We are a small maker of handling machines, building to order for tiling and stone-fitting firms. They lay and hang large porcelain slabs with four people and hand suckers, and they break slabs and backs. They need a walk-behind slab handler, battery driven, that grips by vacuum. One person must take a slab off an upright rack, carry it through a doorway, turn it either way up and set it on a floor or a wall. It works indoors on level finished floors, in dust and splashed water, and charges from a 230 V socket.

We expect 60 a year. Each buyer gets the same machine, serviced by a local workshop with ordinary tools. We saw, cut, fold, machine, weld, coat and assemble; suppliers cast, forge, mould, plate, harden, cut gears and build hydraulics and electronics.

| Need | Target or limit |
|---|---|
| Load | 485 kg close in, 190 kg at full reach |
| Floor reach, slab centre ahead of the wheels | at least 1.0 m, with 190 kg |
| Wall height, centre of an upright slab | at least 2.4 m, with 190 kg |
| Doorway, slab on board | 850 mm clear |
| Thin slab, 2500 x 1250 x 6 mm, 45 kg | gripped to within 150 mm of its ends and sides |
| Grip (EN 13155) | twice the load, flat or upright, at the vacuum that sounds the alarm |
| One vacuum source or the power fails | slab stays held |
| Sideways adjustment at the wall | at least 100 mm, machine standing still |
| Travel, empty | 5 km/h |
| Mass, for a van's tail lift | 1000 kg at most |
| One charge | 25 slabs |
| Factory cost | 18,000 euros at most |

**Design reasoning**

### What the worst slab does

A hanging slab pulls straight down under its pivot. An upright one stands ahead of it by the depth of the gripping head, 535 mm here, so upright sets the loads. With the boom level, the tipping moment about the front axle is 190 x 1.773 = 337 kg·m at full reach and 485 x 0.853 = 414 kg·m close in.

### Layouts weighed

| Choice | Taken | Rejected, and why |
|---|---|---|
| Staying upright | ballast behind the front axle | forward legs: to stand under a load 1.0 m out, they would lie where the slab is to be laid |
| Height and reach | one telescopic boom | upright mast: gives 2.4 m of height, but needs a second slide for the 1.0 m |
| Power | one pump, three cylinders | electric screws: three separate drives, the largest for 56 kN |
| Swivel, turning, side shift | by hand | motors: a slab gripped at its centre hardly resists turning, and they cost money |

The chassis stands on two front wheels and a driven, steered twin wheel 1490 mm behind them. Six ballast plates of about 52 kg hang 1.1 m behind the front axle: 312 x 1.09 = 340 kg·m. They are too heavy to lift off by hand, so they stay on for transport; the machine's 800 kg includes them. By estimate the rear wheel keeps 77 kg in the worst pose. A load cell in the steering head reads that margin at any boom angle. When it falls to 250 N, only boom-in and travel remain.

### One boom for floor and wall

The boom swings from -15 to 58 degrees and extends 920 mm. At 58 degrees, fully out, the tilt pin is 577 + 2348 sin 58 + 345 cos 58 = 2750 mm up, level with the centre of an upright slab. Near -9 degrees the cups reach a slab on the floor, its centre 1.11 m ahead of the wheels.

The outer tube is 160 x 120 x 5 and the inner 120 x 100 x 5, in S355. At the front pad the inner tube bends under about 4.8 kNm; over 70,000 mm³ that is about 70 MPa. Acetal pads with steel shims take up the play.

### Tilting without snapping a pin

The tilt cylinder lies in a cradle above the boom, so it can pass over the outer tube. It drives two rockers, and two links turn the head through 143 degrees. The cylinder's eye is 56 wide, but the links sit 70 mm off centre. At the 230 bar relief pressure, a 25 mm pin loaded by the eye alone would see at least 24.4 kN x 56 mm / 1534 mm³ = 890 MPa. A sleeve through the eye moves the load out beside the links and cuts that lever to 19.5 mm. With what the rockers add, 13 mm further out, the pin then sees an estimated 520 MPa, which quenched and tempered 42CrMo4 carries, as it yields at 750 MPa at this diameter.

### Forces, axis by axis

| Axis | Needs | Has |
|---|---|---|
| Travel | 1285 kg x 9.81 x 0.02 = 250 N | 64 Nm / 0.1 m = 640 N, 1900 peak; with 485 kg on board the tyre grips only about 500 N |
| Lift, level | 485 kg upright: 9.3 kNm, about 12 with boom and frame | 56.1 kN x 0.291 m = 16.3 kNm |
| Lift, 58 degrees | same slab: 4.8 kNm, about 5.6 in all | 56.1 x 0.098 = 5.5 kNm at 180 bar, 7.0 at 230 |
| Telescope, pulling in | about 9 kN, mostly pad friction at 0.2 | 9.9 kN, 12.6 at relief |
| Tilt, upright, boom at 58 degrees | 485 x 9.81 x 0.535 = 2.5 kNm, about 2.8 with the frame | 38.2 kN x 0.107 m = 4.1 kNm |
| Tilt, at its lower stop, boom at 58 degrees | 485 x 9.81 x 0.329 = 1.6 kNm, about 1.8 with the frame | 38.2 kN x 0.055 m = 2.1 kNm |

Steering turns by hand on two 32007 taper bearings, rotation on two 32008.

### Gripping glassy porcelain

Six 300 mm cups sit on a beam with sliding end arms and two cross bars. On a centred 2500 slab the cups end 62 mm from its ends and 70 mm from its sides. At the alarm vacuum of 55 kPa a cup pulls 0.066 m² x 55 = 3.6 kN. Upright, at a friction of 0.5, six hold 10.9 kN against 4.76.

Two circuits of three cups each have their own pump, tank and latching valve. Each end cup shares its circuit with both cups of the far cross bar, so that either three alone pull near the slab's middle. A valve without power stays as it is. The frame carries its own 12 V battery, so no vacuum line runs along the boom.

### Through the door and up to the joint

The front wheels slide in on 50 mm square bars, which brings the machine to 757 mm over the wheel bolts. Drawn out 165 mm each, they steady it. A bar then carries about 5.8 kN at 310 mm: 1.8 kNm / 20,800 mm³ = 86 MPa. For a door, the upright slab swivels alongside on a vertical pin; its face then lies 362 mm off centre, inside the wheels. An M12 screw shifts the slab 120 mm sideways, and an index pin holds its rotation every 45 degrees.

### Making sixty a year

Sixty machines don't repay casting patterns or press tools. Only the cup seals, 360 a year, get a mould.

| Family | Material | Process, and what it asks |
|---|---|---|
| Booms, rails, beam | S355 tube | sawn, drilled, welded |
| Plates, lugs, yoke | S355 | laser cut; pin holes finished in line after welding |
| Pin bosses, bearing housings | S355 | turned; bearing and bush seats finished after welding |
| Pins, spindle | 42CrMo4 | turned; pins ground |
| Hood, console, vacuum box | DC01, 1.5 and 2 mm | laser cut, most pieces folded |
| Battery trays, bar brackets | S235 | laser cut; trays folded |
| Ballast | S235, 50 and 40 mm | flame cut |
| Cup discs | aluminium 6061-T6 | laser cut, tapped |
| Slide pads | acetal | 4 mm pads laser cut, 25 mm pads milled |
| Cup seals | EPDM | moulded; stretched over the disc, no glue |

### Bought parts and lines

Bought: the 24 V 1 kW wheel drive with its brake, power pack, cylinders with load-holding valves, two 100 Ah lead-acid blocks, charger, pumps, bearings and controls. No axis has an encoder, because the operator places the slab by eye.

The tilt hoses run through a duct on the outer boom and then an energy chain with a least bend of 48 mm. The telescope hoses enter the tube near the boom pivot. The drive conduit and tiller harness hang in loops at the steering head. The swivel lock and its angle switch are fed from the swivel switch's lead.

### Assembly and service

Weld and coat first, then press in bushes and bearings. Fit wheels, jacks and tiller; then pack, batteries, lift cylinder and booms; then head and tilt gear. Close the hood, hang the ballast, and add yoke and suction frame last. The side pods lift off by their handles to reach batteries and switchgear. Standard screws suit a local workshop's spanners, hex keys and screwdrivers; the bushes take a press, the spindle nut a hook spanner and the ballast plates a hoist.

### Check

| Target | Verdict |
|---|---|
| 485 / 190 kg | to be tested: at 58 degrees, 485 kg upright needs slightly over 180 bar |
| Floor reach 1.0 m | met, 1.11 m |
| Wall height 2.4 m | met, 2.75 m |
| Door 850 mm | met, 757 mm with slabs up to 16 mm thick; a thicker one adds its excess |
| Edges within 150 mm | met, 62 and 70 mm |
| Grip, twice the load | 4.6 times flat and 2.3 times upright by sum; friction to be tested, also wet and dusty: below 0.44 the cups need more area |
| One source or power fails | to be tested for a dead pump or battery, when tanks and latched valves keep the grip for a time. If a whole circuit leaks, the other three cups centre (1038 - 2 x 435) / 3 = 56 mm off the slab's middle and, by estimate, slip only above about 530 kg upright with the long side level. With one cup of each cross bar in a circuit they would centre 346 mm off and, by the same estimate, slip above about 350 kg. 530 kg is 9 % over the rated load, on a guessed friction, so it must be tested with one circuit vented |
| Sideways 100 mm | met, 120 mm |
| 5 km/h empty | to be tested: 800 degrees/s on a 200 mm wheel gives 5.0 km/h, with nothing to spare |
| 1000 kg | 800 kg estimated; to be weighed |
| 25 slabs | to be tested: 80 s of pump at 75 A and 60 s of travel at 52 A each make 63 of 100 Ah, and the swivel lock's coil takes up to 3 more in eight hours; the frame's 7 Ah battery, charged through its own 12 V socket, is to be tested too |
| Cost | not costed; hand axes, lead-acid batteries, bought drives and cut plate serve it, but prices and shop hours must be summed against the 18,000 euros before release |
| Dust and splashed water | not shown: the charger on the hood has open air slots and a bare mains inlet, and needs a splash cover |
| 230 V socket | met for the two 100 Ah blocks, by the on-board charger; the frame's battery needs a 12 V mains charger, which isn't in the model yet |

Trade-offs and open points:
- The only brake is on the lightly loaded rear wheel. At rated load it holds on about 4 % of slope, so the machine is for level floors. Laden, it can run away on a ramp, so a plate on the console forbids ramps. A plate stops nothing, so the hazard stays open: either the front wheels get brakes, or the buyers confirm that no laden route has a ramp, which we have yet to ask them.
- Heavily laden or swivelled, it only creeps.
- Swivelled with 485 kg on the narrow track, it stands about 6 degrees of cross slope with the boom at 25, but 1 at 58. So it must swivel only low, on either track: a sprung 8 mm bolt in the head locks the straight yoke, and an angle switch on the boom's nose feeds the coil that draws it back only below 25 degrees. Raising is cut once the head is swivelled past about 54 degrees. Short of that the swivel switch, 62 mm from the kingpin, still faces the yoke's neck, 50 mm wide to each side: a head left part-way can be raised, and the bolt then misses its hole. The bolt still lacks a contact that shows it home; raising past 25 degrees must wait for that contact, and we won't release the machine for building without it.
- A 1250 mm wide slab laid flat clears the wheels only with the boom about 420 mm out, so 485 kg can't be laid on the floor close in. It must be turned flat first, then laid that far out: 485 x 0.77 = 373 kg·m, under the 414 close in; what boom and frame add has to be worked out.
- The tilt cradle sees an estimated 170 MPa with 485 kg and 300 at relief pressure. It needs a strain test.

design.py (build123d, millimetres) builds the pieces and their assembly, and ends with product, the parts list, where each made piece names the folder of its shop programs. Its other words: bodies: what moves as one, the first standing still; joins: how the copies of a body hold; joints: a tree, each at 0 in the pose drawn; stops: copies that meet at the end of a range; loops: pins that close a linkage; couples: gears, screws, belts and cables; rolls: how it runs on the floor; cables: drawn only; order: each copy with the way it comes from, and how far; show: about six seconds of the product at work; along: threaded on before the wire is fixed; carries: the load of its use; yearly: how many are made in a year; spec: the ratings, loads, sizes and flows of such a product; drives: what moves each axis; tools: tool points with their payload; unit: two parts of one bought reducer or screw. Part 1 of 5:

FILE: design.py
"""Walk-behind vacuum slab handler, 485 kg: three-point chassis, hydraulic telescopic boom, tilting head, six-cup frame."""

import math
from contextlib import contextmanager

from build123d import *


# ---- Pose: x forward, y to the left, z up
LIFT_POSE = 15  # boom above level
NOSE_POSE = 2  # cup plane below level
TELESCOPE_POSE, TELESCOPE_STROKE = 900, 920
SHIFT_POSE, SHIFT_STROKE = 10, 120
LIFT_RANGE = (-15, 58)
TILT_RANGE = (-3, 140)
UPRIGHT = 90 + NOSE_POSE

# ---- Pins, bushes and end washers
PIN_D, PIVOT_D = 25, 35
PIN_FIT, PIN_FLOAT = 0.05, 0.5  # f7 pin in an H7 bore; end play between the washers
BUSH_D, BUSH_L = 28, 25  # ISO 3547 wrapped bush
PIVOT_BUSH_D, PIVOT_BUSH_L = 39, 30
THRUST_T, THRUST_PLAY = 1.5, 0.25
WASHER_D, WASHER_T = 40, 4
FLAG_T, FLAG_L = 6, 40  # keeps a cylinder's pin from turning in its plates
FLAG_TURN = {"lift foot": 180, "lift eye": 9, "tilt foot": -50}
CAP_D, CAP_T = 50, 5
SEAT_PRESS = 0.03  # N7 seat of a bearing's outer ring
WELD_GAP = 0.3  # on the diameter of a hole that takes a welded boss
CLEAR = {3: 3.4, 4: 4.5, 5: 5.5, 6: 6.6, 8: 9, 10: 11, 12: 13.5}
PITCH = {3: 0.5, 4: 0.7, 5: 0.8, 6: 1, 8: 1.25, 10: 1.5, 12: 1.75, 16: 2, 24: 3}
CLINCH_HOLE, CLINCH_D, CLINCH_H = 8.7, 11, 4  # self-clinching nut M6
RIVET_NUTS = {6: (9, 11, 7), 8: (11, 15, 10)}  # hole, length as set, length of thread
TRIM_LIP, TRIM_GRIP = 1.5, 6  # edge trim round the cable ways
PANEL_HOLE, PANEL_THREAD = 22.3, 22  # IEC 60947-5-1 panel hole
HOSE_D, HOSE_R, TUBE_D, POWER_D = 11, 35, 8, 9  # DN5 pressure hose, vacuum tube, 25 mm2 cable
CONDUIT_D, HARNESS_D = 25, 12  # 19 inside, for two 16 mm2 leads and the brake's pair; 20 cores
CLIP_W, CLIP_T, CLIP_REACH = 15, 2, 10.5  # DIN 3016 clips: band, its thickness with the lining, bolt beyond the cable
STRAP_PLAY, STRAP_TAB, STRAP_PAD, STRAP_SQUEEZE = 0.25, 30, 5, 1.5  # the battery straps press on a foam pad
GROMMETS = {  # hole, bore, wall
    "Column grommet": (10, 4.5, 3),
    "Conduit grommet": (32, 25.5, 2),
    "Harness grommet": (24, 13, 3),
    "Lead grommet": (8, 4.5, 2),
    "Hose grommet": (22, 13, 5),
}

# ---- Front axle
AXLE_X, WHEEL_R = -15, 150
AXLE_TUBE, AXLE_WALL, AXLE_HALF = 60, 4, 195
FACE_T, FACE_H = 10, 128
SLIDER, SLIDER_R, SLIDER_L, TRACK_STROKE = 50, 2.5, 385, 165  # EN 10059 square bar
SLIDER_BEVEL = 6  # takes the weld to the block, dressed flush so that the slider goes right into its tube
TRACK_CLAMP_Y, TRACK_STOP_Y, TRACK_STOP_Z = 80, 180, 9
TRACK_SLOT = 11  # wider than the slider floats in its tube, so that the stop screw bears none of the wheel's load
TRACK_SLOT_DEPTH = 8
BLOCK_Y, BLOCK_T = AXLE_HALF + 1, 15
STUB_D, STUB_Y, HUB_Y, HUB_W = 40, 200, 303, 65
WHEEL_BEARING = (30, 62, 16)  # 6206
TREAD_R, TREAD_IN, WHEEL_RIBS, WHEEL_STEP_R = 138, 4, 5, 74
AXLE_FRONT, AXLE_BACK = AXLE_X + AXLE_TUBE / 2, AXLE_X - AXLE_TUBE / 2

# ---- Steadying jacks
JACK_D, JACK_SHANK, JACK_NUT_D, JACK_NUT_L = 24, 25, 50, 50
JACK_X, JACK_Y = AXLE_BACK - JACK_NUT_D / 2, 85
FOOT_D, FOOT_Z, FOOT_H = 110, 25, 30
FOOT_SHOULDER, FOOT_RECESS = (10, 20), (18, 10.5)  # the foot turns on an ISO 7379 screw
JACK_L, JACK_THREAD_L, JACK_RELIEF, JACK_RISE = 270, 179, 6, 49
CRANK_PIVOT, CRANK_L, CRANK_DROOP = 12, 165, 28  # pivot below the screw's top
CRANK_T, CRANK_HOLE, CRANK_GRIP = 2.5, 8.2, CRANK_L - 16
CRANK_W = JACK_SHANK + 2 * CRANK_T + 0.2
CRANK_WEB = (JACK_SHANK / 2 - 0.5) * math.sin(math.radians(CRANK_DROOP)) + CRANK_PIVOT * math.cos(math.radians(CRANK_DROOP)) + 0.1  # the web lands on the screw's rim
CRANK_TURN = {1: 8, -1: 52}

# ---- Chassis
FRAME_LOW, FRAME_TOP = 90, 210
FRAME_H = FRAME_TOP - FRAME_LOW
RAIL_W, RAIL_WALL, RAIL_OUT, RAIL_END = 40, 4, 150, -850
CROSS_WALL = 6
RAIL_Y, RAIL_IN = RAIL_OUT - RAIL_W / 2, RAIL_OUT - RAIL_W
PIVOT_X, PIVOT_Z = -1125, 577
POST_T, POST_IN, POST_R = 12, 45, 52
POST_OUT = POST_IN + POST_T
NECK_LOW, NECK_TOP, NECK_FRONT = 262, 520, -1290
PIVOT_BOSS_D, PIVOT_BOSS_L = 60, 116.5
LIFT_FOOT = (-920, 135)
HORN_X, HORN_LEAD = -1398, 28
POST_WINDOW = (-1195, 302)  # the hoses pass through it
HOSE_CLAMP, CABLE_CLAMP = (-1105, 302), (-1230, 239)  # on the post plates, each a bolt between two clips
WEIGHT_T, WEIGHT_BOLTS = 40, [(-1365, 450), (-1090, 190)]  # ballast inside the post
BAY_X, BAY_L, BAY_T = -480, 500, 3
PACK_X, PACK_Z, PACK_BOLT_Y = -470, 155, 41
PACK_HALF, PACK_FLANGE, PACK_PITCH, PACK_DECK, PACK_VALVE_Z, DECK_HALF = 30, 8, 100, 103, 84, 48
PACK_PORTS = [(-122, 15), (-74, 27), (-26, 39)]  # lift, telescope and tilt, a pair each, G1/4 with 19 nuts
PACK_VALVES = [*[(x, -1) for x, _ in PACK_PORTS], (PACK_PORTS[1][0], 1)]  # place and side of the three directional valves and the flow valve
OIL_TANK, OIL_NECK, OIL_WALL, OIL_DROP = (190, 114, 174), 36, 2, 4  # 3.5 l, of which the rods take 1.14 l
HANGERS = [(-1297, 472), (-1142, 385)]
HANGER_D, BALLAST_IN, BALLAST_T, BALLAST_COUNT, BALLAST_EDGE = 30, 85, 50, 3, 4
BALLAST_NOSE, BALLAST_LOW = -928, 100  # the pods lift out past the nose
BALLAST_GRIP, BALLAST_HOLES = (-1075, 512), [(-1005, 353), (-1005, 150)]
HANGER_HOLE = 31
BALLAST_OUT = BALLAST_IN + BALLAST_COUNT * BALLAST_T

# ---- Hood
SHEET, BEND_R = 2, 3
HOOD_X, HOOD_HALF, HOOD_FLAT = -567, 355, 170
HOOD_LOW, HOOD_KNEE, HOOD_TOP, POD_W = 57, 245, 352, 218
HOOD_SLOPE = math.degrees(math.atan2(HOOD_TOP - HOOD_KNEE, HOOD_HALF - HOOD_FLAT))
POD_SCREW_X, POD_SCREW_Z, POD_SLOT_X, POD_NOTCH_X = 236, 75, 296, 215
POD_STAY_X, POD_STAY_Z, POD_STAY_W = 135, 313, 40  # the screw in the inner side, and the ear of the tray that takes it
POD_NOTCH, HOSE_WAY = (80, 45, 10), (2 * RAIL_IN, 110, 12)  # width, height and corner of the cable ways
HANDLE_X, HANDLE_Y, HANDLE_PITCH, HANDLE_SEAT = 250, 110, 117, 8
PANEL_BACK, PANEL_KNEE, PANEL_FRONT, PANEL_TOP, PANEL_LIP, PANEL_FOOT = -760, -600, -226, 350, 236, 26
PANEL_SCREWS_X = (PANEL_BACK - 15, PANEL_FRONT + 15)
CHARGER_X, CHARGER, CHARGER_CAP = -673, (154, 262, 68), 3
CHARGER_SCREWS = [(x, y) for x in (-50, 50) for y in (-100, 100)]
CHARGER_END_SCREWS, CHARGER_SWITCH, CHARGER_LEADS = [(x, z) for x in (-66, 66) for z in (8, 56)], (-22, 34), 110
INLET_BODY, INLET_DEPTH = (28, 20, 2), 17  # IEC 60320 C14, let into the charger
TRAY_T, TRAY_HALF, TRAY_MID = 3, 348, 110
TRAY_FLOOR = HOOD_LOW + TRAY_T
BATTERY = (330, 175, 220)  # 12 V 100 Ah block
STRAP_X, STRAP_W = 184, 30
GEAR_X, GEAR_PITCH = 265, 100  # square of holes for the switchgear at each end of a tray
VALVE_BOARD, VALVE_BOARD_HOLES = (120, 170), [(x, y) for x in (-55, 55) for y in (-80, 5, 80)]
VALVE_PLUGS = {"supply": (-52, -8), "lift": (-40, -77), "telescope": (-19, -77), "tilt": (2, -77), "pump": (24, -77), "horn": (40, -77), "flow": (53, -56),
               "console": (-19, 78), "radio": (29, 78), "traction": (53, 52), "swivel": (53, 26), "main": (53, -36)}
BOARD_T, STANDOFF_D, STANDOFF_L = 1.6, 4.2, 10

# ---- Steering and tiller, about the steering axis
STEER_X, DRIVE_R, STEER_RANGE = -1505, 100, 90
DRIVE_RATIO = 24
STEER_BEARING = (35, 62, 18)  # 32007
HEAD_TUBE_D, HEAD_TUBE_BORE, HEAD_TUBE_LOW, HEAD_TUBE_TOP = 90, 55, 279, 545
STEER_SEAL, SEAL_ROOM = (45, 62, 7), 8  # DIN 3760 lip seal in each end of the head tube
LOAD_CELL = (64, 20)  # the chassis stands on it: what it reads is the margin against tipping
CARRIER_LOW, CARRIER_T, CARRIER_RIGHT = 215, 12, -70
CARRIER_TOP = CARRIER_LOW + CARRIER_T
DRIVE_BOLTS = [(x, y) for x in (-45, 45) for y in (-30, 30)]
DRIVE_SINK = 22.4  # ISO 10642 M10
PEG_R, PEG_D = 52, 18
STEM_D, ARM_Z, ARM_T = 35, 597, 12
STEM_HUB_H, STEM_PIN_D, STEM_PIN_Z = 30, 8, 15  # the stem is pinned in its hub
STEM_SHIM = 1  # shims between the stem and its cap, which bears on the collar: they set the bearings' end play
LOAD_CELL_Z, STEM_CAP_Z = CARRIER_TOP + STEM_HUB_H, ARM_Z + ARM_T + 3
LOAD_LEAD_Z, CONE_LOW, CONE_TOP = LOAD_CELL_Z + LOAD_CELL[1] / 2, HEAD_TUBE_LOW + SEAL_ROOM, HEAD_TUBE_TOP - SEAL_ROOM
COLUMN, COLUMN_WALL, COLUMN_X, COLUMN_TOP = 60, 3, -175, 850
COLUMN_FRONT, COLUMN_BACK = COLUMN_X + COLUMN / 2, COLUMN_X - COLUMN / 2
COWL = [(COLUMN_FRONT, 760), (-115, 760), (-115, 700), (-34, 644)]
HARNESS_Z, THROTTLE_LEAD = 330, (-106, 1005)
CONDUIT = (-140, 195)  # y and z where it enters the guard
GUARD_HALF, GUARD_OUT, GUARD_LOW = 62, -175, 168
CONSOLE_HALF, CONSOLE_LOW, CONSOLE_KNEE, CONSOLE_TOP = 148, 812, 947, 1058
CONSOLE_POSTS = [(-133, 1043), (133, 1043), (0, 880)]
CONTROLS_Y = (-98, -48, 15, 65, 105)
BELLY_Z, BELLY_PLATE, BELLY_T = 1000, (977, 1055), 3  # the belly button stands 59 behind the handlebar
OVERLOAD_LAMP = (110, 975)
RAMP_PLATE = (112, 1026)  # beside the handlebar's bracket, where the operator sees it over the bar
BAR_X, BAR_Z, BAR_D, HANDLEBAR_WALL, BAR_HALF, BAR_BRACKET_Y, GRIP_L = -295, 1037, 22, 2, 218, 70, 115

# ---- Boom, from its pivot: u along it, w across it
BOOM_WALL = 5
OUTER_W, OUTER_H, OUTER_MID, OUTER_TAIL, OUTER_MOUTH, MOUTH_SLANT = 120, 160, 314, -95, 1236, 10
OUTER_LOW, OUTER_TOP = OUTER_MID - OUTER_H / 2, OUTER_MID + OUTER_H / 2
INNER_W, INNER_H, INNER_MID, INNER_TAIL, INNER_NOSE = 100, 120, 324, 875, 2182
INNER_LOW, INNER_TOP = INNER_MID - INNER_H / 2, INNER_MID + INNER_H / 2
EAR_T, EAR_R, EAR_TOP = 12, 72, 308
LIFT_EYE, LUG_T = (340, 204), 15
STIRRUP_U, STIRRUP_L, STIRRUP_T = 1195, 100, 6
DUCT_TAIL, DUCT_MOUTH, DUCT_LOW, DUCT_TOP, DUCT_OUT = -30, 1215, 312, 382, 110
PAD_L, PAD_W, PAD_T, PAD_PITCH, PAD_HOLE = 100, 80, 4, 56, 10.8  # the pads that carry reach to the side walls
SHIM_T = 0.6  # chosen to leave 0.4 of play
BOTTOM_PAD_T = INNER_LOW - OUTER_LOW - BOOM_WALL
PAD_BUTTON, PAD_BOSS = (30, 3), (22, 8)  # diameter and thickness
FRONT_PAD_U, REAR_PAD_U = 1170, INNER_TAIL + PAD_L / 2
SIDE_PAD_W = 298  # its bolt lies under the hose duct
RAM_FOOT_U, RAM_EYE_U, RAM_W = -55, 2021, 330
RAM_PORT = (-40, 15)  # u and y of the hoses into the tube
CHAIN_W, CHAIN_T, CHAIN_R, CHAIN_FALL, CHAIN_START = 62, 20, 98, 15, 1130
CHAIN_SEAT, CHAIN_GRIP, CHAIN_SCREWS = 3, 45, (12, 33)  # end brackets
TAIL_BEND_U, TAIL_FRONT_U, TAIL_L, TAIL_T = 1370, 1640, 85, 5

# ---- Tilt gear, in the boom's u and w
TILT_PIN, ROCKER_PIN, TOP_PIN, TILT_FOOT = (2328, 345), (2218, 357), (2386, 492), (1450, 506)
CRADLE_T, CRADLE_LOW = 12, 445
BRIDGE_FRONT_U, BRIDGE_LOW = 2200, 436  # the bridge runs from the chain tail to the plates' root, and makes a channel of them
LINK_T, LINK_R, ROCKER_R, ROCKER_BOW = 12, 25, 27, 24
CHEEK_IN = INNER_W / 2 + 1
LINK_IN = CHEEK_IN + LINK_T + 1
ROCKER_IN = LINK_IN + LINK_T + 1
ROCKER_BOSS_D, ROCKER_BOSS_L, TIP_BOSS_D, TILT_EYE_W = 55, 2 * (ROCKER_IN - LINK_T) - 1, 50, 56
EYE_SLEEVE_D, EYE_SLEEVE_L, EYE_PRESS = 40, 2 * (LINK_IN - 1), 0.08  # through the tilt eye: it loads the top pin next to the links

# Cylinders: bore, outside, rod, barrel length from its pin, closed pin centres, stroke. The ends of the strokes are the stops.
LIFT_RAM = (63, 73, 35, 459, 578, 284)
TELESCOPE_RAM = (40, 50, 30, 1100, RAM_EYE_U - RAM_FOOT_U - TELESCOPE_POSE, TELESCOPE_STROKE)
TILT_RAM = (60, 70, 30, 530, 628, 312)
LIFT_EYES_W, TILT_FOOT_W = (2 * POST_IN - 2, INNER_W - 2 * LUG_T - 2), INNER_W - 2 * CRADLE_T - 2
RAM_CAP, PISTON_L, LIFT_PORT, TILT_PORT = 45, 40, 410, 475

# ---- Head and suction frame: z from the cups' lips, x and y from the axis of rotation
TILT_Z, LINK_PIN, SWIVEL_Z = 535, (115, 468), 362
BRACKET_HALF, BRACKET_T, KING_BOSS_D, SWIVEL_INDEX_R = 40, 10, 45, 72
INDEX_PLATE_R, CHEEK_NOTCH = SWIVEL_INDEX_R + 16, 425  # the plunger rides on the plate from hole to hole
SENSOR_D, SENSOR_R, SENSOR_L = 12, 62, 45  # it faces the yoke's neck until the head is swivelled about 54 degrees
LOCK_D, LOCK_BOLT, LOCK_AT = 16, 8, (35, 15)  # swivel lock: its place is left of the kingpin and above it
BOOM_SWITCH_W, BOOM_SWITCH_FOOT = 295, 27  # angle switch on the boom's nose
YOKE_IN, YOKE_T, YOKE_HALF, YOKE_LOW, YOKE_TOP, YOKE_NECK = 42, 10, 210, 223, 288, 50
YOKE_OUT = YOKE_IN + YOKE_T
KING_BOSS_L = 2 * (YOKE_IN - THRUST_T - THRUST_PLAY)
GUIDE_Z, GUIDE_W, GUIDE_T, GUIDE_PLAY, GUIDE_FLOAT = 247, 25, 12, 0.1, 0.3  # the shoes are set in height in their holes
SHOE_IN, SHOE_OUT, SHOE_L, SHOE_H, SHOE_Y, SHOE_BOLT, NIPPLE = 58, 86, 44, 45, 75, 15, (68, 14)
LINER_T = 1.5  # PTFE-lined strip on the three faces of a shoe's groove
GROOVE_W, GROOVE_DEPTH = GUIDE_T + 2 * (GUIDE_PLAY + LINER_T), YOKE_OUT + GUIDE_W + GUIDE_FLOAT + LINER_T - SHOE_IN
SHIFT_STOP = (SHOE_Y + SHOE_L / 2 + SHIFT_STROKE / 2 + 8, 268)
CARRIAGE_LOW, CARRIAGE_T, CARRIAGE_HALF, CARRIAGE_TOP = 205, 15, 100, 272
CARRIAGE_POST_T = 12
CARRIAGE_DECK, CARRIAGE_OUT = CARRIAGE_LOW + CARRIAGE_T, SHOE_OUT + CARRIAGE_POST_T
SHIFT_D, SHIFT_JOURNAL, SHIFT_NUT = 12, 12, 40
NEEDLE_D, NEEDLE_T, NEEDLE_RACE_T = 26, 4, 1  # AXK 1226 with its washers
SHIFT_X = -CARRIAGE_OUT - SHIFT_NUT / 2
SHIFT_SHANK, SHIFT_COLLAR_D, SHIFT_COLLAR, SHIFT_THREAD = 70, 25, 8, (48, 215)
KNOB_D, KNOB_NECK, KNOB_L, KNOB_PIN_D, KNOB_PIN_Z = 62, 30, 52, 4, 12
KNOB_SEAT = YOKE_T + 2 * NEEDLE_T + 0.2
SPINDLE_BEARING = (40, 68, 19)  # 32008
TURN_HUB_D, TURN_HUB_BORE, SPINDLE_NUT = 80, 60, (40, 58, 9)  # KM8
SHIELD_D, SHIELD_T, CUP_RECESS = 65, 0.3, 3  # Nilos ring on each cone; its lip runs on the cup, which lies so far back
DISC_D, DISC_T, INDEX_R, INDEX_COUNT, INDEX_HOLE = 270, 12, 115, 8, 16.2
FLANGE_D, FLANGE_T, FLANGE_BOLT_R, SPINDLE_FOOT_D = 200, 8, 80, 60  # six M12
SPINDLE_HEAD_D, SPINDLE_HEAD_T, FLANGE_BORE = 75, 7, 90  # the disc hangs on the head, with a 5 fillet weld round it
PLUNGER_D, PLUNGER_PIN, PLUNGER_NOSE, PLUNGER_STROKE = 24, 16, 10, 17
BEAM, BEAM_WALL, BEAM_HALF, BEAM_Z = 50, 4, 715, 157
BEAM_LOW, BEAM_TOP = BEAM_Z - BEAM / 2, BEAM_Z + BEAM / 2
DISC_LOW = BEAM_TOP + FLANGE_T
BEAM_DRAINS = (527, 607)
BAR, BAR_WALL = 40, 3
ARM_END, ARM_L, ARM_IN, ARM_OUT = 1008, 600, 200, 100
COLLAR_PLAY, COLLAR_SEAT_PLAY, COLLAR_STUD = 0.4, 0.8, 32  # the lever closes it on the arm, and not on the beam
COLLAR_T, COLLAR_SEAT, COLLAR_HALF, COLLAR_LUG, COLLAR_LEVER, COLLAR_SLIT, ARM_STOP_Y = 25, 15, 33, 18, 41, 3, 707
END_CUP_Y, CROSS_Y, CROSS_CUP_X, CROSS_HALF, HOLDER_STROKE = 1038, 435, 405, 478, 240
SLEEVE, SLEEVE_L, SLEEVE_BOLTS = 60, 90, (68, 22)
SLEEVE_PAD = (20, 44, 8)  # lengthens the threads
SLEEVE_Z = BEAM_TOP + BEAM_WALL - SLEEVE / 2
CROSS_Z = SLEEVE_Z - SLEEVE / 2 - BAR / 2
HOLDER_T, HOLDER_HALF, HOLDER_TOP, HOLDER_BOSS, LEG_T = 5, 53, 138, 26, 4
HOLDER_KNOB_X, HOLDER_STEP, HOLDER_LOCK_HOLE = HOLDER_T - HOLDER_HALF + HOLDER_BOSS / 2, 60, 8.5  # the knob's stud enters a row of holes
HOLDER_STOPS = (CROSS_CUP_X + HOLDER_HALF + 5, CROSS_CUP_X - HOLDER_STROKE - HOLDER_HALF - 5)
CUP_D, CUP_DISC_D, CUP_DISC_LOW, CUP_TOP, CUP_PORT = 300, 270, 14, 24, 42
CUP_SQUEEZE = 2.5  # the lip is drawn as moulded: the slab presses it back this far
CUP_HOOKS, CUP_HOOK, CUP_HOOK_W, CUP_HOOK_T = 16, 3, 18, 3  # the seal is stretched over the disc and hooks over its rim
CUP_STRETCH = 1.5  # the seal's rim is drawn as moulded, this far inside the disc's edge, on which it seals
CUP_BOLTS = [(x, y) for x in (-33, 33) for y in (-40, 40)]
G14, G14_PITCH, HOSE_Z = 13.16, 1.337, 44  # G1/4 port
COUPLING_L, COUPLING_RISE = 80, 30  # quick coupling on the end cups
BOX_X, BOX_Y, BOX_LOW, BOX_T = 200, 235, 72, 1.5
BOX_TOP, BOX_FLOOR = BEAM_TOP + BOX_T, BOX_LOW + BOX_T
LID_SCREW_Y, BOX_POST_Y = 190, 150
GAUGES, LAMPS = [(150, -195), (150, -130)], [(92, -200), (92, -140)]
BUTTONS, READY_LAMP = [(-170, -165), (-122, -165), (-74, -165)], (-122, 170)  # release, grip, release
LID_HOLE, LID_SEAL_D = FLANGE_D + 1, 2 * (INDEX_R - 8.5)  # a foam ring shuts the gap under the index disc
SEAM_LOW, SEAM_TOP, SEAM_SCREW_Y, SEAM_SCREW_Z = 116, 140, 192, 123  # a strip in the tray laps the lid from inside
BULKHEAD_D = 14
OUTLET_X, OUTLET_Z, FRAME_SWITCH_X = 150, 157, 55
RADIO_Y, RADIO_PITCH = 85, 40
PUMP_AT, TANK_AT, VALVE_AT, UNIT_PITCH, PORT_Z = (-125, 125), (60, 125), (140, 150), 80, 32
CELL_X, CELL, CELL_STRAP, CELL_STRAP_W = -122, (94, 151, 65), 62, 25  # 12 V 7 Ah block
ALARM_CELL_AT = (-10, 98)
VACUUM_BOARD_X, VACUUM_BOARD, VACUUM_BOARD_HOLES = 143, (100, 170), [(x, y) for x in (-45, 45) for y in (-80, 80)]
VACUUM_PLUGS = {"supply": (-42, 0), "left pump": (-42, 22), "right pump": (-42, -22), "left valve": (5, 78), "right valve": (5, -78), "alarm battery": (-43, 62), "buttons": (-43, -58),
                "left lamp": (43, -44), "right lamp": (43, -60), "ready lamp": (43, -28), "radio": (43, 52)}
SLAB, SLAB_AT = (1250, 2500, 6), (35, -58)

UP, DOWN, FRONT, BACK, LEFT, RIGHT = (0, 0, 1), (0, 0, -1), (1, 0, 0), (-1, 0, 0), (0, 1, 0), (0, -1, 0)
BOTH = (1, -1)
ON_BASE = (Align.CENTER, Align.CENTER, Align.MIN)


# ======== Sketches and features that many pieces share
def aim(at, z, x=None):
    return Location(Plane(at, x_dir=x, z_dir=z))


def side(x, y, z):
    """Stands a flat piece fore and aft: its X forward, its Y up."""
    return aim((x, y, z), RIGHT, FRONT)


def across(x, y, z):
    """Stands a flat piece across the machine: its X to the left, its Y up."""
    return aim((x, y, z), FRONT, LEFT)


def polar(r, angle, about=(0, 0)):
    return about[0] + r * math.cos(math.radians(angle)), about[1] + r * math.sin(math.radians(angle))


def bearing_of(a, b):
    return math.degrees(math.atan2(b[1] - a[1], b[0] - a[0]))


def corners(w, h):
    return [(sx * w / 2, sy * h / 2) for sx in BOTH for sy in BOTH]


def belt(*wheels, datum=(0, 0)):
    """The outline of a belt laid anticlockwise round circles (x, y, r): r left off is a corner, a negative r is hollow."""
    wheels = [(w[0] - datum[0], w[1] - datum[1], w[2] if len(w) > 2 else 0) for w in wheels]
    normals = [bearing_of(a, b) - math.degrees(math.acos((a[2] - b[2]) / math.dist(a[:2], b[:2]))) for a, b in zip(wheels, wheels[1:] + wheels[:1])]
    with BuildSketch() as sketch:
        with BuildLine():
            for k, (wheel, after) in enumerate(zip(wheels, wheels[1:] + wheels[:1])):
                r, came, goes = wheel[2], normals[k - 1], normals[k]
                if r:
                    wrap = (goes - came) % 360 if r > 0 else -((came - goes) % 360)
                    ThreePointArc(*(polar(r, came + wrap * f, wheel) for f in (0, 0.5, 1)))
                Line(polar(r, goes, wheel), polar(after[2], goes, after))
        make_face()
    return sketch.sketch


def outline(*points, datum=(0, 0)):
    """A polygon through (x, y); a third number rounds that corner."""
    spots = [Vector(p[0] - datum[0], p[1] - datum[1]) for p in points]
    with BuildSketch() as sketch:
        with BuildLine():
            Polyline(*spots, close=True)
        make_face()
        for point, spot in zip(points, spots):
            if len(point) > 2:
                fillet(sketch.vertices().sort_by_distance(spot)[0], point[2])
    return sketch.sketch


def rounded(w, h, r):
    return outline((-w / 2, -h / 2, r), (w / 2, -h / 2, r), (w / 2, h / 2, r), (-w / 2, h / 2, r))


def folded(t, r, *points, datum=(0, 0)):
    """The section of a sheet t thick that lies to the left of the points, with inside radius r at each fold."""
    spots = [Vector(*p) for p in points]
    normals = [Vector(a.Y - b.Y, b.X - a.X).normalized() for a, b in zip(spots, spots[1:])]
    near, far = [points[0]], [tuple(spots[0] + normals[0] * t)[:2]]
    for spot, a, b in zip(spots[1:], normals, normals[1:]):
        inward = a.cross(b).Z > 0
        near.append((spot.X, spot.Y, r + t * inward))
        far.append((*tuple(spot + (a + b) * (t / (1 + a.dot(b))))[:2], r + t * (not inward)))
    return outline(*near, points[-1], tuple(spots[-1] + normals[-1] * t)[:2], *far[::-1], datum=datum)


def hollow_section(w, h, wall):
    """EN 10219 tube, w along Y and h along Z."""
    with BuildSketch(Plane.YZ) as sketch:
        RectangleRounded(w, h, 2 * wall)
        RectangleRounded(w - 2 * wall, h - 2 * wall, wall, mode=Mode.SUBTRACT)
    return sketch.sketch


def turn(*points, mode=Mode.ADD):
    """Revolves the half section (radius, z) about Z."""
    revolve(Plane.XZ * outline(*points), Axis.Z, mode=mode)


def sleeve(d, bore, z0, z1, edge=0.5, lead=0.5):
    """A turned ring or bar with chamfered ends."""
    r, b = d / 2, bore / 2
    inside = [(b + lead, z1), (b, z1 - lead), (b, z0 + lead), (b + lead, z0)] if bore and lead else [(b, z1), (b, z0)]
    turn((r - edge, z0), (r, z0 + edge), (r, z1 - edge), (r - edge, z1), *inside)


def holes(d, *points, datum=(0, 0)):
    """Holes right through, along Z."""
    with Locations(*[(p[0] - datum[0], p[1] - datum[1]) for p in points]):
        Hole(d / 2)


def rod(d, at, way, length, mode=Mode.ADD):
    with Locations(aim(at, way)):
        Cylinder(d / 2, length, align=ON_BASE, mode=mode)


def drill(d, at, way, depth):
    rod(d, at, way, depth, Mode.SUBTRACT)


def blind_thread(d, at, way, depth):
    """A tapped hole with its core drilled three pitches deeper."""
    core, end = (d - PITCH[d]) / 2, depth + 3 * PITCH[d]
    section = Plane.XZ * outline((0, 0), (d / 2, 0), (d / 2, depth), (core, depth), (core, end), (0, end + core * math.tan(math.radians(31))))
    revolve(aim(at, way) * section, Axis(at, way), mode=Mode.SUBTRACT)


def block(size, at, r=0, mode=Mode.ADD):
    """A box that stands on the point at; r rounds its upright edges."""
    plan = rounded(size[0], size[1], r) if r else outline(*[corners(*size[:2])[k] for k in (3, 1, 0, 2)])
    extrude(Pos(*at) * plan, size[2], dir=UP, mode=mode)


def slab_of(shape, t, mode=Mode.ADD):
    """Extrudes a sketch t thick, half to each side."""
    extrude(shape, t / 2, both=True, mode=mode)


def pan(half_x, half_y, depth, t):
    """A sheet with four folded walls and closed corners, open toward +Z."""
    for plane, a, b in ((Plane.XZ, half_x, half_y), (Plane.YZ, half_y, half_x)):
        slab_of(plane * folded(t, t, (-a, depth), (-a, 0), (a, 0), (a, depth)), 2 * (b - 2 * t))
        for s in BOTH:
            slab_of(plane * outline((s * a, 3 * t), (s * a, depth), (s * (a - t), depth), (s * (a - t), 3 * t)), 2 * (b - t) - 0.4)


# ======== Chassis
def make_axle_tube():
    with BuildPart() as p:
        slab_of(hollow_section(AXLE_TUBE, AXLE_TUBE, AXLE_WALL), 2 * AXLE_HALF)
        drill(CLEAR[10], (TRACK_CLAMP_Y, -AXLE_TUBE / 2, 0), LEFT, 2 * AXLE_WALL)
        for s in BOTH:
            drill(CLEAR[8], (TRACK_STOP_Y, -AXLE_TUBE / 2, s * TRACK_STOP_Z), LEFT, 2 * AXLE_WALL)
    return p.part


def make_axle_face():
    with BuildPart() as p:
        slab_of(rounded(2 * AXLE_HALF, FACE_H, 3), FACE_T)
        holes(10, *[(s * TRACK_CLAMP_Y, s * AXLE_TUBE / 2) for s in BOTH])
        holes(8, *[(s * TRACK_STOP_Y, s * AXLE_TUBE / 2 + k * TRACK_STOP_Z) for s in BOTH for k in BOTH])
    return p.part


def make_chassis_rail():
    with BuildPart() as p:
        extrude(hollow_section(RAIL_W, FRAME_H, RAIL_WALL), AXLE_BACK - RAIL_END)
        for x in PANEL_SCREWS_X:
            drill(RIVET_NUTS[6][0], (x - RAIL_END, 0, FRAME_H / 2), DOWN, 2 * RAIL_WALL)
    return p.part


def make_cross_tube():
    with BuildPart() as p:
        slab_of(hollow_section(FRAME_H, FRAME_H, CROSS_WALL), 2 * RAIL_IN)  # torsion box between the rails
        drill(6, (0, 0, -FRAME_H / 2), UP, 2 * CROSS_WALL)  # vent
    return p.part


def make_post_plate():
    pivot, front, tab = (PIVOT_X, PIVOT_Z), PIVOT_X + POST_R, STEER_X + PEG_D / 2
    with BuildPart() as p:
        slab_of(outline((-1200, FRAME_LOW, 30), (RAIL_END, FRAME_LOW), (RAIL_END, FRAME_TOP), (-790, FRAME_TOP), (-790, 226, 5), (-980, 226, 60), (front, 300, 60), (front, PIVOT_Z),
                        (PIVOT_X - POST_R, PIVOT_Z), (PIVOT_X - POST_R, NECK_TOP, 12), (STEER_X - 15, NECK_TOP, 5), (STEER_X - 15, HEAD_TUBE_LOW, 5), (tab, HEAD_TUBE_LOW),
                        (tab, CARRIER_TOP + 3), (tab + 30, CARRIER_TOP + 3, 5), (tab + 45, NECK_LOW, 10), (-1300, NECK_LOW, 40), datum=pivot), POST_T)  # neck and steering stop
        Cylinder(POST_R, POST_T)
        holes(PIVOT_BOSS_D + WELD_GAP, (0, 0))
        holes(HANGER_D + WELD_GAP, *HANGERS, datum=pivot)
        holes(PIN_D, LIFT_FOOT, datum=pivot)
        holes(CLEAR[12], *WEIGHT_BOLTS, datum=pivot)
        holes(6, HOSE_CLAMP, CABLE_CLAMP, datum=pivot)
        holes(8, polar(FLAG_L, FLAG_TURN["lift foot"], LIFT_FOOT), datum=pivot)
        slab_of(Pos(POST_WINDOW[0] - PIVOT_X, POST_WINDOW[1] - PIVOT_Z) * rounded(110, 56, 24), POST_T, Mode.SUBTRACT)
    return p.part


def make_inner_ballast():
    datum, low, top = WEIGHT_BOLTS[0], FRAME_LOW + 4, NECK_TOP - 12
    with BuildPart() as p:
        slab_of(outline((-1455, NECK_LOW + 4, 5), (-1296, NECK_LOW + 4, 40), (-1197, low, 26), (-1000, low, 5), (-1000, 226, 10), (-1040, 260, 20), (-1272, 260, 12), (-1272, 448, 5), (-1320, 448, 8),
                        (-1320, top, 5), (-1455, top, 5), datum=datum), WEIGHT_T)
        holes(12, *WEIGHT_BOLTS, datum=datum)
    return p.part


def make_post_front():
    with BuildPart() as p:
        slab_of(rounded(2 * POST_IN, NECK_TOP - 300, 2), 8)
    return p.part


def make_neck_top():
    with BuildPart() as p:
        slab_of(outline((STEER_X + HEAD_TUBE_D / 2, -POST_IN), (NECK_FRONT, -POST_IN), (NECK_FRONT, POST_IN), (STEER_X + HEAD_TUBE_D / 2, POST_IN), datum=(HORN_X, 0)), 8)
        holes(8, (0, 0))
        holes(10, (HORN_LEAD, 0))  # horn lead
    return p.part


def boss(d, bore, length):
    with BuildPart() as p:
        sleeve(d, bore, -length / 2, length / 2, 1, 1)
    return p.part


def make_pivot_boss():
    return boss(PIVOT_BOSS_D, PIVOT_BUSH_D, PIVOT_BOSS_L)


def bearing_housing(d, bore, bearing, length, seal_room=0):
    """A tube with a cup seat in each end, and a grease nipple between them."""
    r, b, seat, deep = d / 2, bore / 2, (bearing[1] - SEAT_PRESS) / 2, bearing[2] + seal_room
    with BuildPart() as p:
        turn((r - 1, 0), (r, 1), (r, length - 1), (r - 1, length), (seat + 1, length), (seat, length - 1), (seat, length - deep), (b, length - deep), (b, deep), (seat, deep), (seat, 1), (seat + 1, 0))
        drill(6, (0, 0, length / 2), RIGHT, r)
    return p.part


def make_head_tube():
    return bearing_housing(HEAD_TUBE_D, HEAD_TUBE_BORE, STEER_BEARING, HEAD_TUBE_TOP - HEAD_TUBE_LOW, SEAL_ROOM)


def make_ballast_bar():
    half = BALLAST_OUT - 3  # short of the stack, so that the caps clamp it
    with BuildPart() as p:
        rod(HANGER_D, (-half, 0, 0), FRONT, 2 * half)
        for s in BOTH:
            blind_thread(12, (s * half, 0, 0), (-s, 0, 0), 25)
    return p.part


def make_ballast_collar():
    return boss(45, HANGER_D + 0.5, BALLAST_IN - POST_OUT)


def make_bay_floor():
    with BuildPart() as p:
        slab_of(rounded(BAY_L, 2 * RAIL_Y, 10), BAY_T)
        holes(CLEAR[10], *[(PACK_X - BAY_X, s * PACK_BOLT_Y) for s in BOTH])
        holes(20, (-200, 80), (200, -80))  # drains
    return p.part


def make_battery_tray():
    with BuildPart() as p:
        slab_of(Plane.YZ * folded(TRAY_T, TRAY_T, (0, FRAME_TOP - 12), (0, HOOD_LOW), (POD_W, HOOD_LOW), (POD_W, 100), datum=(0, HOOD_LOW)), 2 * TRAY_HALF)
        for s in BOTH:
            extrude(Plane.XZ * Pos(s * POD_STAY_X, (POD_STAY_Z + FRAME_TOP) / 2 - HOOD_LOW - 4) * rounded(POD_STAY_W, POD_STAY_Z - FRAME_TOP + 40, 4), TRAY_T, dir=LEFT)
            drill(CLINCH_HOLE, (s * POD_STAY_X, 0, POD_STAY_Z - HOOD_LOW), LEFT, TRAY_T)
            block((80, 2 * TRAY_T + 4, FRAME_TOP), (s * (TRAY_HALF - 25), TRAY_T, 0), mode=Mode.SUBTRACT)  # the lift cylinder's pin passes here
            holes(CLINCH_HOLE, (s * STRAP_X, TRAY_MID), *[(s * GEAR_X + x, TRAY_MID + y) for x, y in corners(GEAR_PITCH, GEAR_PITCH)])
            drill(CLINCH_HOLE, (s * POD_SCREW_X, POD_W, POD_SCREW_Z - HOOD_LOW), RIGHT, TRAY_T)
        holes(CLINCH_HOLE, *[(GEAR_X + s * GEAR_PITCH / 2, TRAY_MID) for s in BOTH])
        holes(STANDOFF_D, *[(-GEAR_X + x, TRAY_MID + y) for x, y in VALVE_BOARD_HOLES])
    return p.part


def hat(t, size, foot, width, screw):
    """A strap over a battery, with a tab down each of its other two sides."""
    half, reach, high = size[0] / 2 + STRAP_PLAY, size[1] / 2 + STRAP_PLAY, size[2] + STRAP_PAD - STRAP_SQUEEZE
    with BuildPart() as p:
        slab_of(Plane.XZ * folded(t, t, (-foot - 9, 0), (-half, 0), (-half, high), (half, high), (half, 0), (foot + 9, 0)), width)
        slab_of(Plane.YZ * folded(t, t, (-reach, high - STRAP_TAB), (-reach, high), (reach, high), (reach, high - STRAP_TAB)), width)
        holes(CLEAR[screw], (-foot, 0), (foot, 0))
    return p.part


def make_battery_strap():
    return hat(SHEET, BATTERY, STRAP_X, STRAP_W, 6)


# ======== Front axle and jacks
def make_track_slider():
    with BuildPart() as p:
        extrude(Plane.YZ.offset(BLOCK_Y - SLIDER_L) * rounded(SLIDER, SLIDER, SLIDER_R), SLIDER_L, dir=FRONT)
        bevel = outline((BLOCK_Y - SLIDER_BEVEL, SLIDER / 2), (BLOCK_Y, SLIDER / 2 - SLIDER_BEVEL), (BLOCK_Y, SLIDER / 2))
        for angle in range(0, 360, 90):
            slab_of(Rot(angle, 0, 0) * bevel, SLIDER, Mode.SUBTRACT)
        with BuildSketch(Plane.XZ.offset(SLIDER / 2)):
            with Locations((TRACK_STOP_Y - TRACK_STROKE / 2, TRACK_STOP_Z)):
                SlotOverall(TRACK_STROKE + 8, TRACK_SLOT)  # the stop screw runs in it
        extrude(amount=-TRACK_SLOT_DEPTH, mode=Mode.SUBTRACT)
    return p.part


def make_axle_block():
    with BuildPart() as p:
        slab_of(Pos(0, 11) * rounded(70, 106, 6), BLOCK_T)
        holes(STUB_D + WELD_GAP, (0, 0))
    return p.part


def make_stub_axle():
    r, seat, back, tip = STUB_D / 2, WHEEL_BEARING[0] / 2, STUB_Y - HUB_Y, HUB_W - 0.5
    with BuildPart() as p:
        turn((0, back), (r - 1, back), (r, back + 1), (r, -0.5), (r - 0.5, 0), (seat, 0), (seat, tip - 1), (seat - 1, tip), (0, tip))
        blind_thread(10, (0, 0, tip), DOWN, 20)
    return p.part


def make_wheel_spacer():
    return boss(40, WHEEL_BEARING[0] + 0.5, HUB_W - 2 * WHEEL_BEARING[2])


def make_jack_nut():
    return boss(JACK_NUT_D, JACK_D, JACK_NUT_L)


def make_jack_screw():
    r, root, shank = JACK_D / 2, JACK_D / 2 - 2, JACK_SHANK / 2
    with BuildPart() as p:
        turn((0, 0), (root, 0), (r, 2), (r, JACK_THREAD_L), (root, JACK_THREAD_L), (root, JACK_THREAD_L + JACK_RELIEF), (shank, JACK_THREAD_L + JACK_RELIEF), (shank, JACK_L - 0.5), (shank - 0.5, JACK_L), (0, JACK_L))
        blind_thread(8, (0, 0, 0), UP, 18)
        drill(CRANK_HOLE, (0, -shank, JACK_L - CRANK_PIVOT), LEFT, JACK_SHANK)
    return p.part


def make_jack_foot():
    r, bore, (recess, deep) = FOOT_D / 2, FOOT_SHOULDER[0] / 2 + 0.25, FOOT_RECESS
    with BuildPart() as p:
        turn((recess / 2, 0), (r - 1, 0), (r, 1), (r, 10), (r - 2, 12), (22, 16), (20, FOOT_H), (bore, FOOT_H), (bore, deep), (recess / 2, deep))
    return p.part


def make_jack_crank():
    half, top = CRANK_W / 2, CRANK_WEB + CRANK_T
    with BuildPart() as p:
        extrude(Plane.YZ.offset(-15) * folded(CRANK_T, 2, (half, -14), (half, top), (-half, top), (-half, -14)), CRANK_L + 15, dir=FRONT)
        slab_of(Plane.XZ * outline((18, -14), (CRANK_L, -14), (CRANK_L, 2)), CRANK_W, Mode.SUBTRACT)
        drill(CRANK_HOLE, (0, -half, 0), LEFT, CRANK_W)
        holes(CLEAR[8], (CRANK_GRIP, 0))
    return p.part


# ======== Hood and ballast
def pod_line(low):
    return [(HOOD_HALF, low), (HOOD_HALF, HOOD_KNEE), (HOOD_FLAT, HOOD_TOP), (-HOOD_FLAT, HOOD_TOP), (-HOOD_HALF, HOOD_KNEE), (-HOOD_HALF, low)]


def pod_outline(low):
    line = pod_line(low)
    return outline(line[0], *[(*point, BEND_R + SHEET) for point in line[1:-1]], line[-1])


def handle_seat(s):
    """On a slope of the pod: X along the handle, Z out of the sheet."""
    return Pos(s * HANDLE_X, HANDLE_Y, HOOD_TOP - (HANDLE_X - HOOD_FLAT) * math.tan(math.radians(HOOD_SLOPE))) * Rot(0, s * HOOD_SLOPE, 0) * Rot(0, 0, 90)


def archway(way, grow=0):
    """A cable way that is cut up from y = 0."""
    w, h, r = way
    return rounded(w + 2 * grow, 2 * (h + grow), r + grow)


def make_pod_wrap():
    with BuildPart() as p:
        extrude(Plane.XZ * folded(SHEET, BEND_R, *pod_line(HOOD_LOW)), POD_W, dir=LEFT)
        with Locations(*[handle_seat(s) * Pos(k * HANDLE_PITCH / 2, 0) for s in BOTH for k in BOTH]):
            Hole(CLEAR[6] / 2, 2 * SHEET)
    return p.part


def make_pod_outer_side():
    with BuildPart() as p:
        slab_of(pod_outline(HOOD_LOW), SHEET)
        holes(CLEAR[6], *[(s * POD_SCREW_X, POD_SCREW_Z) for s in BOTH])
        for s in BOTH:
            slab_of(Pos(s * POD_SLOT_X, 82) * rounded(10, 26, 3), SHEET, Mode.SUBTRACT)
    return p.part


def make_pod_inner_side():
    with BuildPart() as p:
        slab_of(pod_outline(FRAME_TOP), SHEET)
        for s in BOTH:
            slab_of(Pos(s * POD_NOTCH_X, FRAME_TOP) * archway(POD_NOTCH), SHEET, Mode.SUBTRACT)
            holes(CLEAR[6], (s * POD_STAY_X, POD_STAY_Z))
    return p.part


def make_centre_panel():
    foot = FRAME_TOP + SHEET
    with BuildPart() as p:
        slab_of(Plane.XZ * folded(SHEET, BEND_R, (PANEL_FRONT + PANEL_FOOT, foot), (PANEL_FRONT, foot), (PANEL_FRONT, PANEL_LIP), (PANEL_KNEE, PANEL_TOP), (PANEL_BACK, PANEL_TOP), (PANEL_BACK, foot),
                                  (PANEL_BACK - PANEL_FOOT, foot), datum=(CHARGER_X, PANEL_TOP)), 2 * (RAIL_OUT - SHEET - 2))
        slab_of(Plane.YZ.offset(PANEL_BACK - CHARGER_X) * Pos(0, FRAME_TOP - PANEL_TOP) * archway(HOSE_WAY), 3 * PANEL_FOOT, Mode.SUBTRACT)
        holes(CLEAR[6], *[(x - CHARGER_X, s * RAIL_Y) for x in PANEL_SCREWS_X for s in BOTH])
        holes(CLEAR[5], *CHARGER_SCREWS)
        holes(24, (0, CHARGER_LEADS))  # charger leads
    return p.part


def ballast_blank():
    with BuildPart() as p:
        slab_of(outline((-1405, 412, 25), (-1180, 402, 150), (-1108, BALLAST_LOW, 20), (BALLAST_NOSE, BALLAST_LOW, 20), (BALLAST_NOSE, 556, 28), (-1405, 556, 28), datum=HANGERS[0]), BALLAST_T)
    return p.part


def make_ballast_plate():
    datum = HANGERS[0]
    with BuildPart() as p:
        add(ballast_blank())
        chamfer([edge for face in p.faces().filter_by(Plane.XY) for edge in face.outer_wire().edges()], BALLAST_EDGE)
        slab_of(Pos(BALLAST_GRIP[0] - datum[0], BALLAST_GRIP[1] - datum[1]) * rounded(140, 36, 17), BALLAST_T, Mode.SUBTRACT)
        holes(HANGER_HOLE, *HANGERS, datum=datum)
        holes(CLEAR[6], *BALLAST_HOLES, datum=datum)
    return p.part


# ======== Steering and tiller
def make_drive_carrier():
    with BuildPart() as p:
        extrude(outline((COLUMN_BACK - 10, -40, 10), (-110, -40, 20), (-75, CARRIER_RIGHT, 10), (68, CARRIER_RIGHT, 5), (68, 58, 10), (-75, 58, 20), (-110, 40, 20), (COLUMN_BACK - 10, 40, 10)), CARRIER_T, dir=UP)
        holes(CLEAR[12], (0, 0))  # a drift pushes the stem out
        holes(12, (-PEG_R, 0))
        with Locations(*[(x, y, CARRIER_T) for x, y in DRIVE_BOLTS]):
            CounterSinkHole(CLEAR[10] / 2, DRIVE_SINK / 2, counter_sink_angle=90)
    return p.part


def make_stem_hub():
    r, b = LOAD_CELL[0] / 2 - 2, STEM_D / 2 + 0.02
    with BuildPart() as p:
        turn((b, 0), (r - 1, 0), (r, 1), (r, STEM_HUB_H - 1), (r - 1, STEM_HUB_H), (b + 1, STEM_HUB_H), (b, STEM_HUB_H - 1))
        drill(STEM_PIN_D, (0, -r, STEM_PIN_Z), LEFT, 2 * r)
    return p.part


def make_steering_stem():
    length = STEM_CAP_Z - STEM_SHIM - CARRIER_TOP
    with BuildPart() as p:
        rod(STEM_D, (0, 0, 0), UP, length)
        drill(STEM_PIN_D, (0, -STEM_D / 2, STEM_PIN_Z), LEFT, STEM_D)
        blind_thread(12, (0, 0, length), DOWN, 24)
    return p.part


def make_stem_collar():
    return boss(STEER_SEAL[0], STEM_D + PIN_FIT, STEM_CAP_Z - CONE_TOP)  # it slides in the tiller arm, and the upper seal runs on it


def make_stem_spacer():
    return boss(STEER_SEAL[0], STEM_D + PIN_FIT, CONE_LOW - LOAD_CELL_Z - LOAD_CELL[1])  # the lower seal runs on it


def make_tiller_column():
    with BuildPart() as p:
        extrude(hollow_section(COLUMN, COLUMN, COLUMN_WALL), COLUMN_TOP - CARRIER_TOP)
        drill(GROMMETS["Harness grommet"][0], (HARNESS_Z - CARRIER_TOP, -COLUMN / 2, 0), LEFT, 2 * COLUMN_WALL)
        drill(GROMMETS["Column grommet"][0], (LOAD_LEAD_Z - CARRIER_TOP, 0, -COLUMN / 2), UP, 2 * COLUMN_WALL)
    return p.part


def make_tiller_arm():
    with BuildPart() as p:
        extrude(belt((COLUMN_FRONT, COLUMN / 2), (COLUMN_FRONT, -COLUMN / 2), (0, 0, COLUMN / 2)), ARM_T, dir=UP)
        holes(STEER_SEAL[0] + PIN_FIT, (0, 0))
    return p.part


def make_tiller_gusset():
    lap = COLUMN_FRONT - 25
    with BuildPart() as p:
        slab_of(outline((lap, 558), (-107, 558, 10), (-60, ARM_Z), (-8, ARM_Z), (*COWL[3], 5), (*COWL[2], 3), (*COWL[1], 5), (lap, COWL[0][1]), datum=(0, ARM_Z)), 3)
    return p.part


def make_tiller_cowl():
    with BuildPart() as p:
        slab_of(folded(SHEET, BEND_R, *COWL[::-1], datum=(0, ARM_Z)), COLUMN)
    return p.part


def make_motor_guard():
    depth, reach = CARRIER_TOP - GUARD_LOW, CARRIER_RIGHT - GUARD_OUT
    with BuildPart() as p:
        pan(GUARD_HALF, reach, depth, SHEET)
        split(bisect_by=Plane.XZ, keep=Keep.BOTTOM)
        drill(GROMMETS["Conduit grommet"][0], (-GUARD_HALF, CARRIER_RIGHT - CONDUIT[0], CARRIER_TOP - CONDUIT[1]), FRONT, SHEET)
    return p.part


def console_outline():
    return outline((-COLUMN / 2 - 2, CONSOLE_LOW), (COLUMN / 2 + 2, CONSOLE_LOW), (CONSOLE_HALF, CONSOLE_KNEE, 5), (CONSOLE_HALF, CONSOLE_TOP, 2), (-CONSOLE_HALF, CONSOLE_TOP, 2), (-CONSOLE_HALF, CONSOLE_KNEE, 5), datum=(0, CONSOLE_TOP))


def make_console_back():
    with BuildPart() as p:
        slab_of(console_outline(), SHEET)
        holes(PANEL_HOLE, OVERLOAD_LAMP, datum=(0, CONSOLE_TOP))
        holes(GROMMETS["Lead grommet"][0], THROTTLE_LEAD, (0, BELLY_Z), datum=(0, CONSOLE_TOP))
    return p.part


def make_console_front():
    with BuildPart() as p:
        slab_of(console_outline(), SHEET)
        holes(CLEAR[5], *CONSOLE_POSTS, datum=(0, CONSOLE_TOP))
    return p.part


def make_console_side():
    with BuildPart() as p:
        slab_of(folded(SHEET, BEND_R, (COLUMN / 2 + 1.6, CONSOLE_LOW), (CONSOLE_HALF, CONSOLE_KNEE), (CONSOLE_HALF, CONSOLE_TOP - SHEET), datum=(0, CONSOLE_TOP)), COLUMN)
    return p.part


def make_console_top():
    with BuildPart() as p:
        slab_of(rounded(COLUMN, 2 * CONSOLE_HALF, 1), SHEET)
        holes(PANEL_HOLE, *[(0, y) for y in CONTROLS_Y])
    return p.part

def make_console_post():
    with BuildPart() as p:
        sleeve(12, 0, 0, COLUMN)
        blind_thread(5, (0, 0, COLUMN), DOWN, 12)
    return p.part


BELLY_X = BAR_X - 20


def make_bar_bracket():
    back, (low, top) = COLUMN_BACK - SHEET, BELLY_PLATE
    with BuildPart() as p:
        slab_of(outline((back, low - 10), (back, top), (BELLY_X, top), (BELLY_X, low), datum=(BAR_X, BAR_Z)), 6)
        holes(BAR_D + WELD_GAP, (0, 0))
    return p.part


def make_belly_plate():
    low, top = BELLY_PLATE
    with BuildPart() as p:
        slab_of(Pos(0, (low + top) / 2 - BELLY_Z) * rounded(2 * BAR_BRACKET_Y + 14, top - low, 4), BELLY_T)
        holes(PANEL_HOLE, (0, 0))
    return p.part


def make_handlebar():
    with BuildPart() as p:
        rod(BAR_D, (-BAR_HALF, 0, 0), FRONT, 2 * BAR_HALF)
        drill(BAR_D - 2 * HANDLEBAR_WALL, (-BAR_HALF, 0, 0), FRONT, 2 * BAR_HALF)
    return p.part


# ======== Outer boom
PAD_PEGS = [(s * PAD_PITCH / 2, 0) for s in BOTH]


def make_outer_boom():
    with BuildPart() as p:
        extrude(Pos(OUTER_TAIL) * hollow_section(OUTER_W, OUTER_H, BOOM_WALL), OUTER_MOUTH - OUTER_TAIL + 50)
        split(bisect_by=Plane((OUTER_MOUTH, 0, 0), z_dir=(1, 0, math.tan(math.radians(MOUTH_SLANT)))), keep=Keep.BOTTOM)
        drill(PIN_D, (RAM_FOOT_U, -OUTER_W / 2, RAM_W - OUTER_MID), LEFT, OUTER_W)
        drill(10, (FRONT_PAD_U, -OUTER_W / 2, SIDE_PAD_W - OUTER_MID), LEFT, OUTER_W)
        drill(10, (FRONT_PAD_U, 0, OUTER_H / 2), DOWN, 2 * BOOM_WALL)
        for s, screw in zip(BOTH, CHAIN_SCREWS):
            drill(10, (STIRRUP_U + s * PAD_PITCH / 2, 0, -OUTER_H / 2), UP, 2 * BOOM_WALL)
            drill(5, (CHAIN_START - screw, 0, OUTER_H / 2), DOWN, 2 * BOOM_WALL)
            drill(GROMMETS["Hose grommet"][0], (RAM_PORT[0], s * RAM_PORT[1], -OUTER_H / 2), UP, 2 * BOOM_WALL)
    return p.part


def make_boom_ear():
    with BuildPart() as p:
        slab_of(belt((0, 0, EAR_R), (160, OUTER_LOW), (150, EAR_TOP - 10, 10), (OUTER_TAIL + 10, EAR_TOP - 10, 10), (OUTER_TAIL, OUTER_LOW)), EAR_T)
        holes(PIVOT_D, (0, 0))
    return p.part


def make_lift_lug():
    with BuildPart() as p:
        slab_of(belt((*LIFT_EYE, 30), (492, OUTER_LOW), (296, OUTER_LOW), datum=LIFT_EYE), LUG_T)
        holes(PIN_D, (0, 0))
        holes(8, polar(FLAG_L, FLAG_TURN["lift eye"]))
    return p.part


def make_mouth_stirrup():
    half, low = OUTER_W / 2 + STIRRUP_T, -STIRRUP_T
    with BuildPart() as p:
        slab_of(Plane.YZ * folded(STIRRUP_T, 2 * BOOM_WALL, (-half, 50), (-half, low), (half, low), (half, 50)), STIRRUP_L)
        holes(10, *PAD_PEGS)
    return p.part


def make_hose_duct():
    deep, high = DUCT_OUT - OUTER_W / 2, DUCT_TOP - DUCT_LOW
    with BuildPart() as p:
        extrude(Plane.YZ * folded(SHEET, BEND_R, (0, high), (-deep, high), (-deep, 0), (0, 0)), DUCT_MOUTH - DUCT_TAIL, dir=FRONT)
        block((240, 2 * deep, 12), (0, -deep / 2, 0), mode=Mode.SUBTRACT)
        drill(12, (DUCT_MOUTH - DUCT_TAIL - 25, -deep, high - 22), LEFT, SHEET)
    return p.part


def make_boom_tail():
    with BuildPart() as p:
        slab_of(rounded(OUTER_W - 4, OUTER_H - 4, 8), 3)
        slab_of(Pos(0, RAM_W - 50 - OUTER_MID) * rounded(70, 50, 12), 3, Mode.SUBTRACT)  # a spanner reaches the hose nuts here
    return p.part


def disc(d, t, hole=0):
    with BuildPart() as p:
        Cylinder(d / 2, t, align=ON_BASE)
        if hole:
            holes(hole, (0, 0))
    return p.part


def long_pad(t, hole):
    with BuildPart() as p:
        block((PAD_L, PAD_W, t), (0, 0, 0), 5)
        holes(hole, *PAD_PEGS)
    return p.part


def make_guide_pad():
    return disc(PAD_W, PAD_T, PAD_HOLE)


def make_guide_shim():
    return disc(PAD_W, SHIM_T, PAD_HOLE)


def make_top_pad():
    return long_pad(PAD_T, PAD_BUTTON[0] + 1)


def make_top_shim():
    return long_pad(SHIM_T, PAD_BUTTON[0] + 1)


def make_bottom_pad():
    return long_pad(BOTTOM_PAD_T, PAD_HOLE)


def make_pad_button():
    return disc(*PAD_BUTTON)


def make_pad_boss():
    return disc(*PAD_BOSS, 10)


# ======== Sliding boom and tilt gear
def make_sliding_boom():
    pad, eye = REAR_PAD_U - INNER_TAIL, RAM_EYE_U - INNER_TAIL
    with BuildPart() as p:
        extrude(hollow_section(INNER_W, INNER_H, BOOM_WALL), INNER_NOSE - INNER_TAIL)
        drill(PIN_D, (eye, -INNER_W / 2, RAM_W - INNER_MID), LEFT, INNER_W)
        drill(10, (eye, 0, -INNER_H / 2), UP, 2 * BOOM_WALL)  # reaches the pin's set screw
        drill(5, (pad, -INNER_W / 2, 0), LEFT, INNER_W)
        for x, _ in PAD_PEGS:
            drill(5, (pad + x, 0, -INNER_H / 2), UP, 2 * BOOM_WALL)
    return p.part


def make_cradle_plate():
    with BuildPart() as p:
        slab_of(belt((INNER_NOSE, INNER_TOP), (INNER_NOSE, INNER_LOW), (2240, INNER_LOW + 20, 20), (*TILT_PIN, 38), (2262, 392, 55), (2185, 452, 40), (1530, 530, -42), (*TILT_FOOT, 26),
                     (1490, CRADLE_LOW), (2130, CRADLE_LOW - 38, -38), (2168, INNER_TOP), datum=TILT_PIN), CRADLE_T)
        holes(TIP_BOSS_D + WELD_GAP, (0, 0))
        holes(ROCKER_BOSS_D + WELD_GAP, ROCKER_PIN, datum=TILT_PIN)
        holes(PIN_D, TILT_FOOT, datum=TILT_PIN)
        holes(8, polar(FLAG_L, FLAG_TURN["tilt foot"], TILT_FOOT), datum=TILT_PIN)
    return p.part
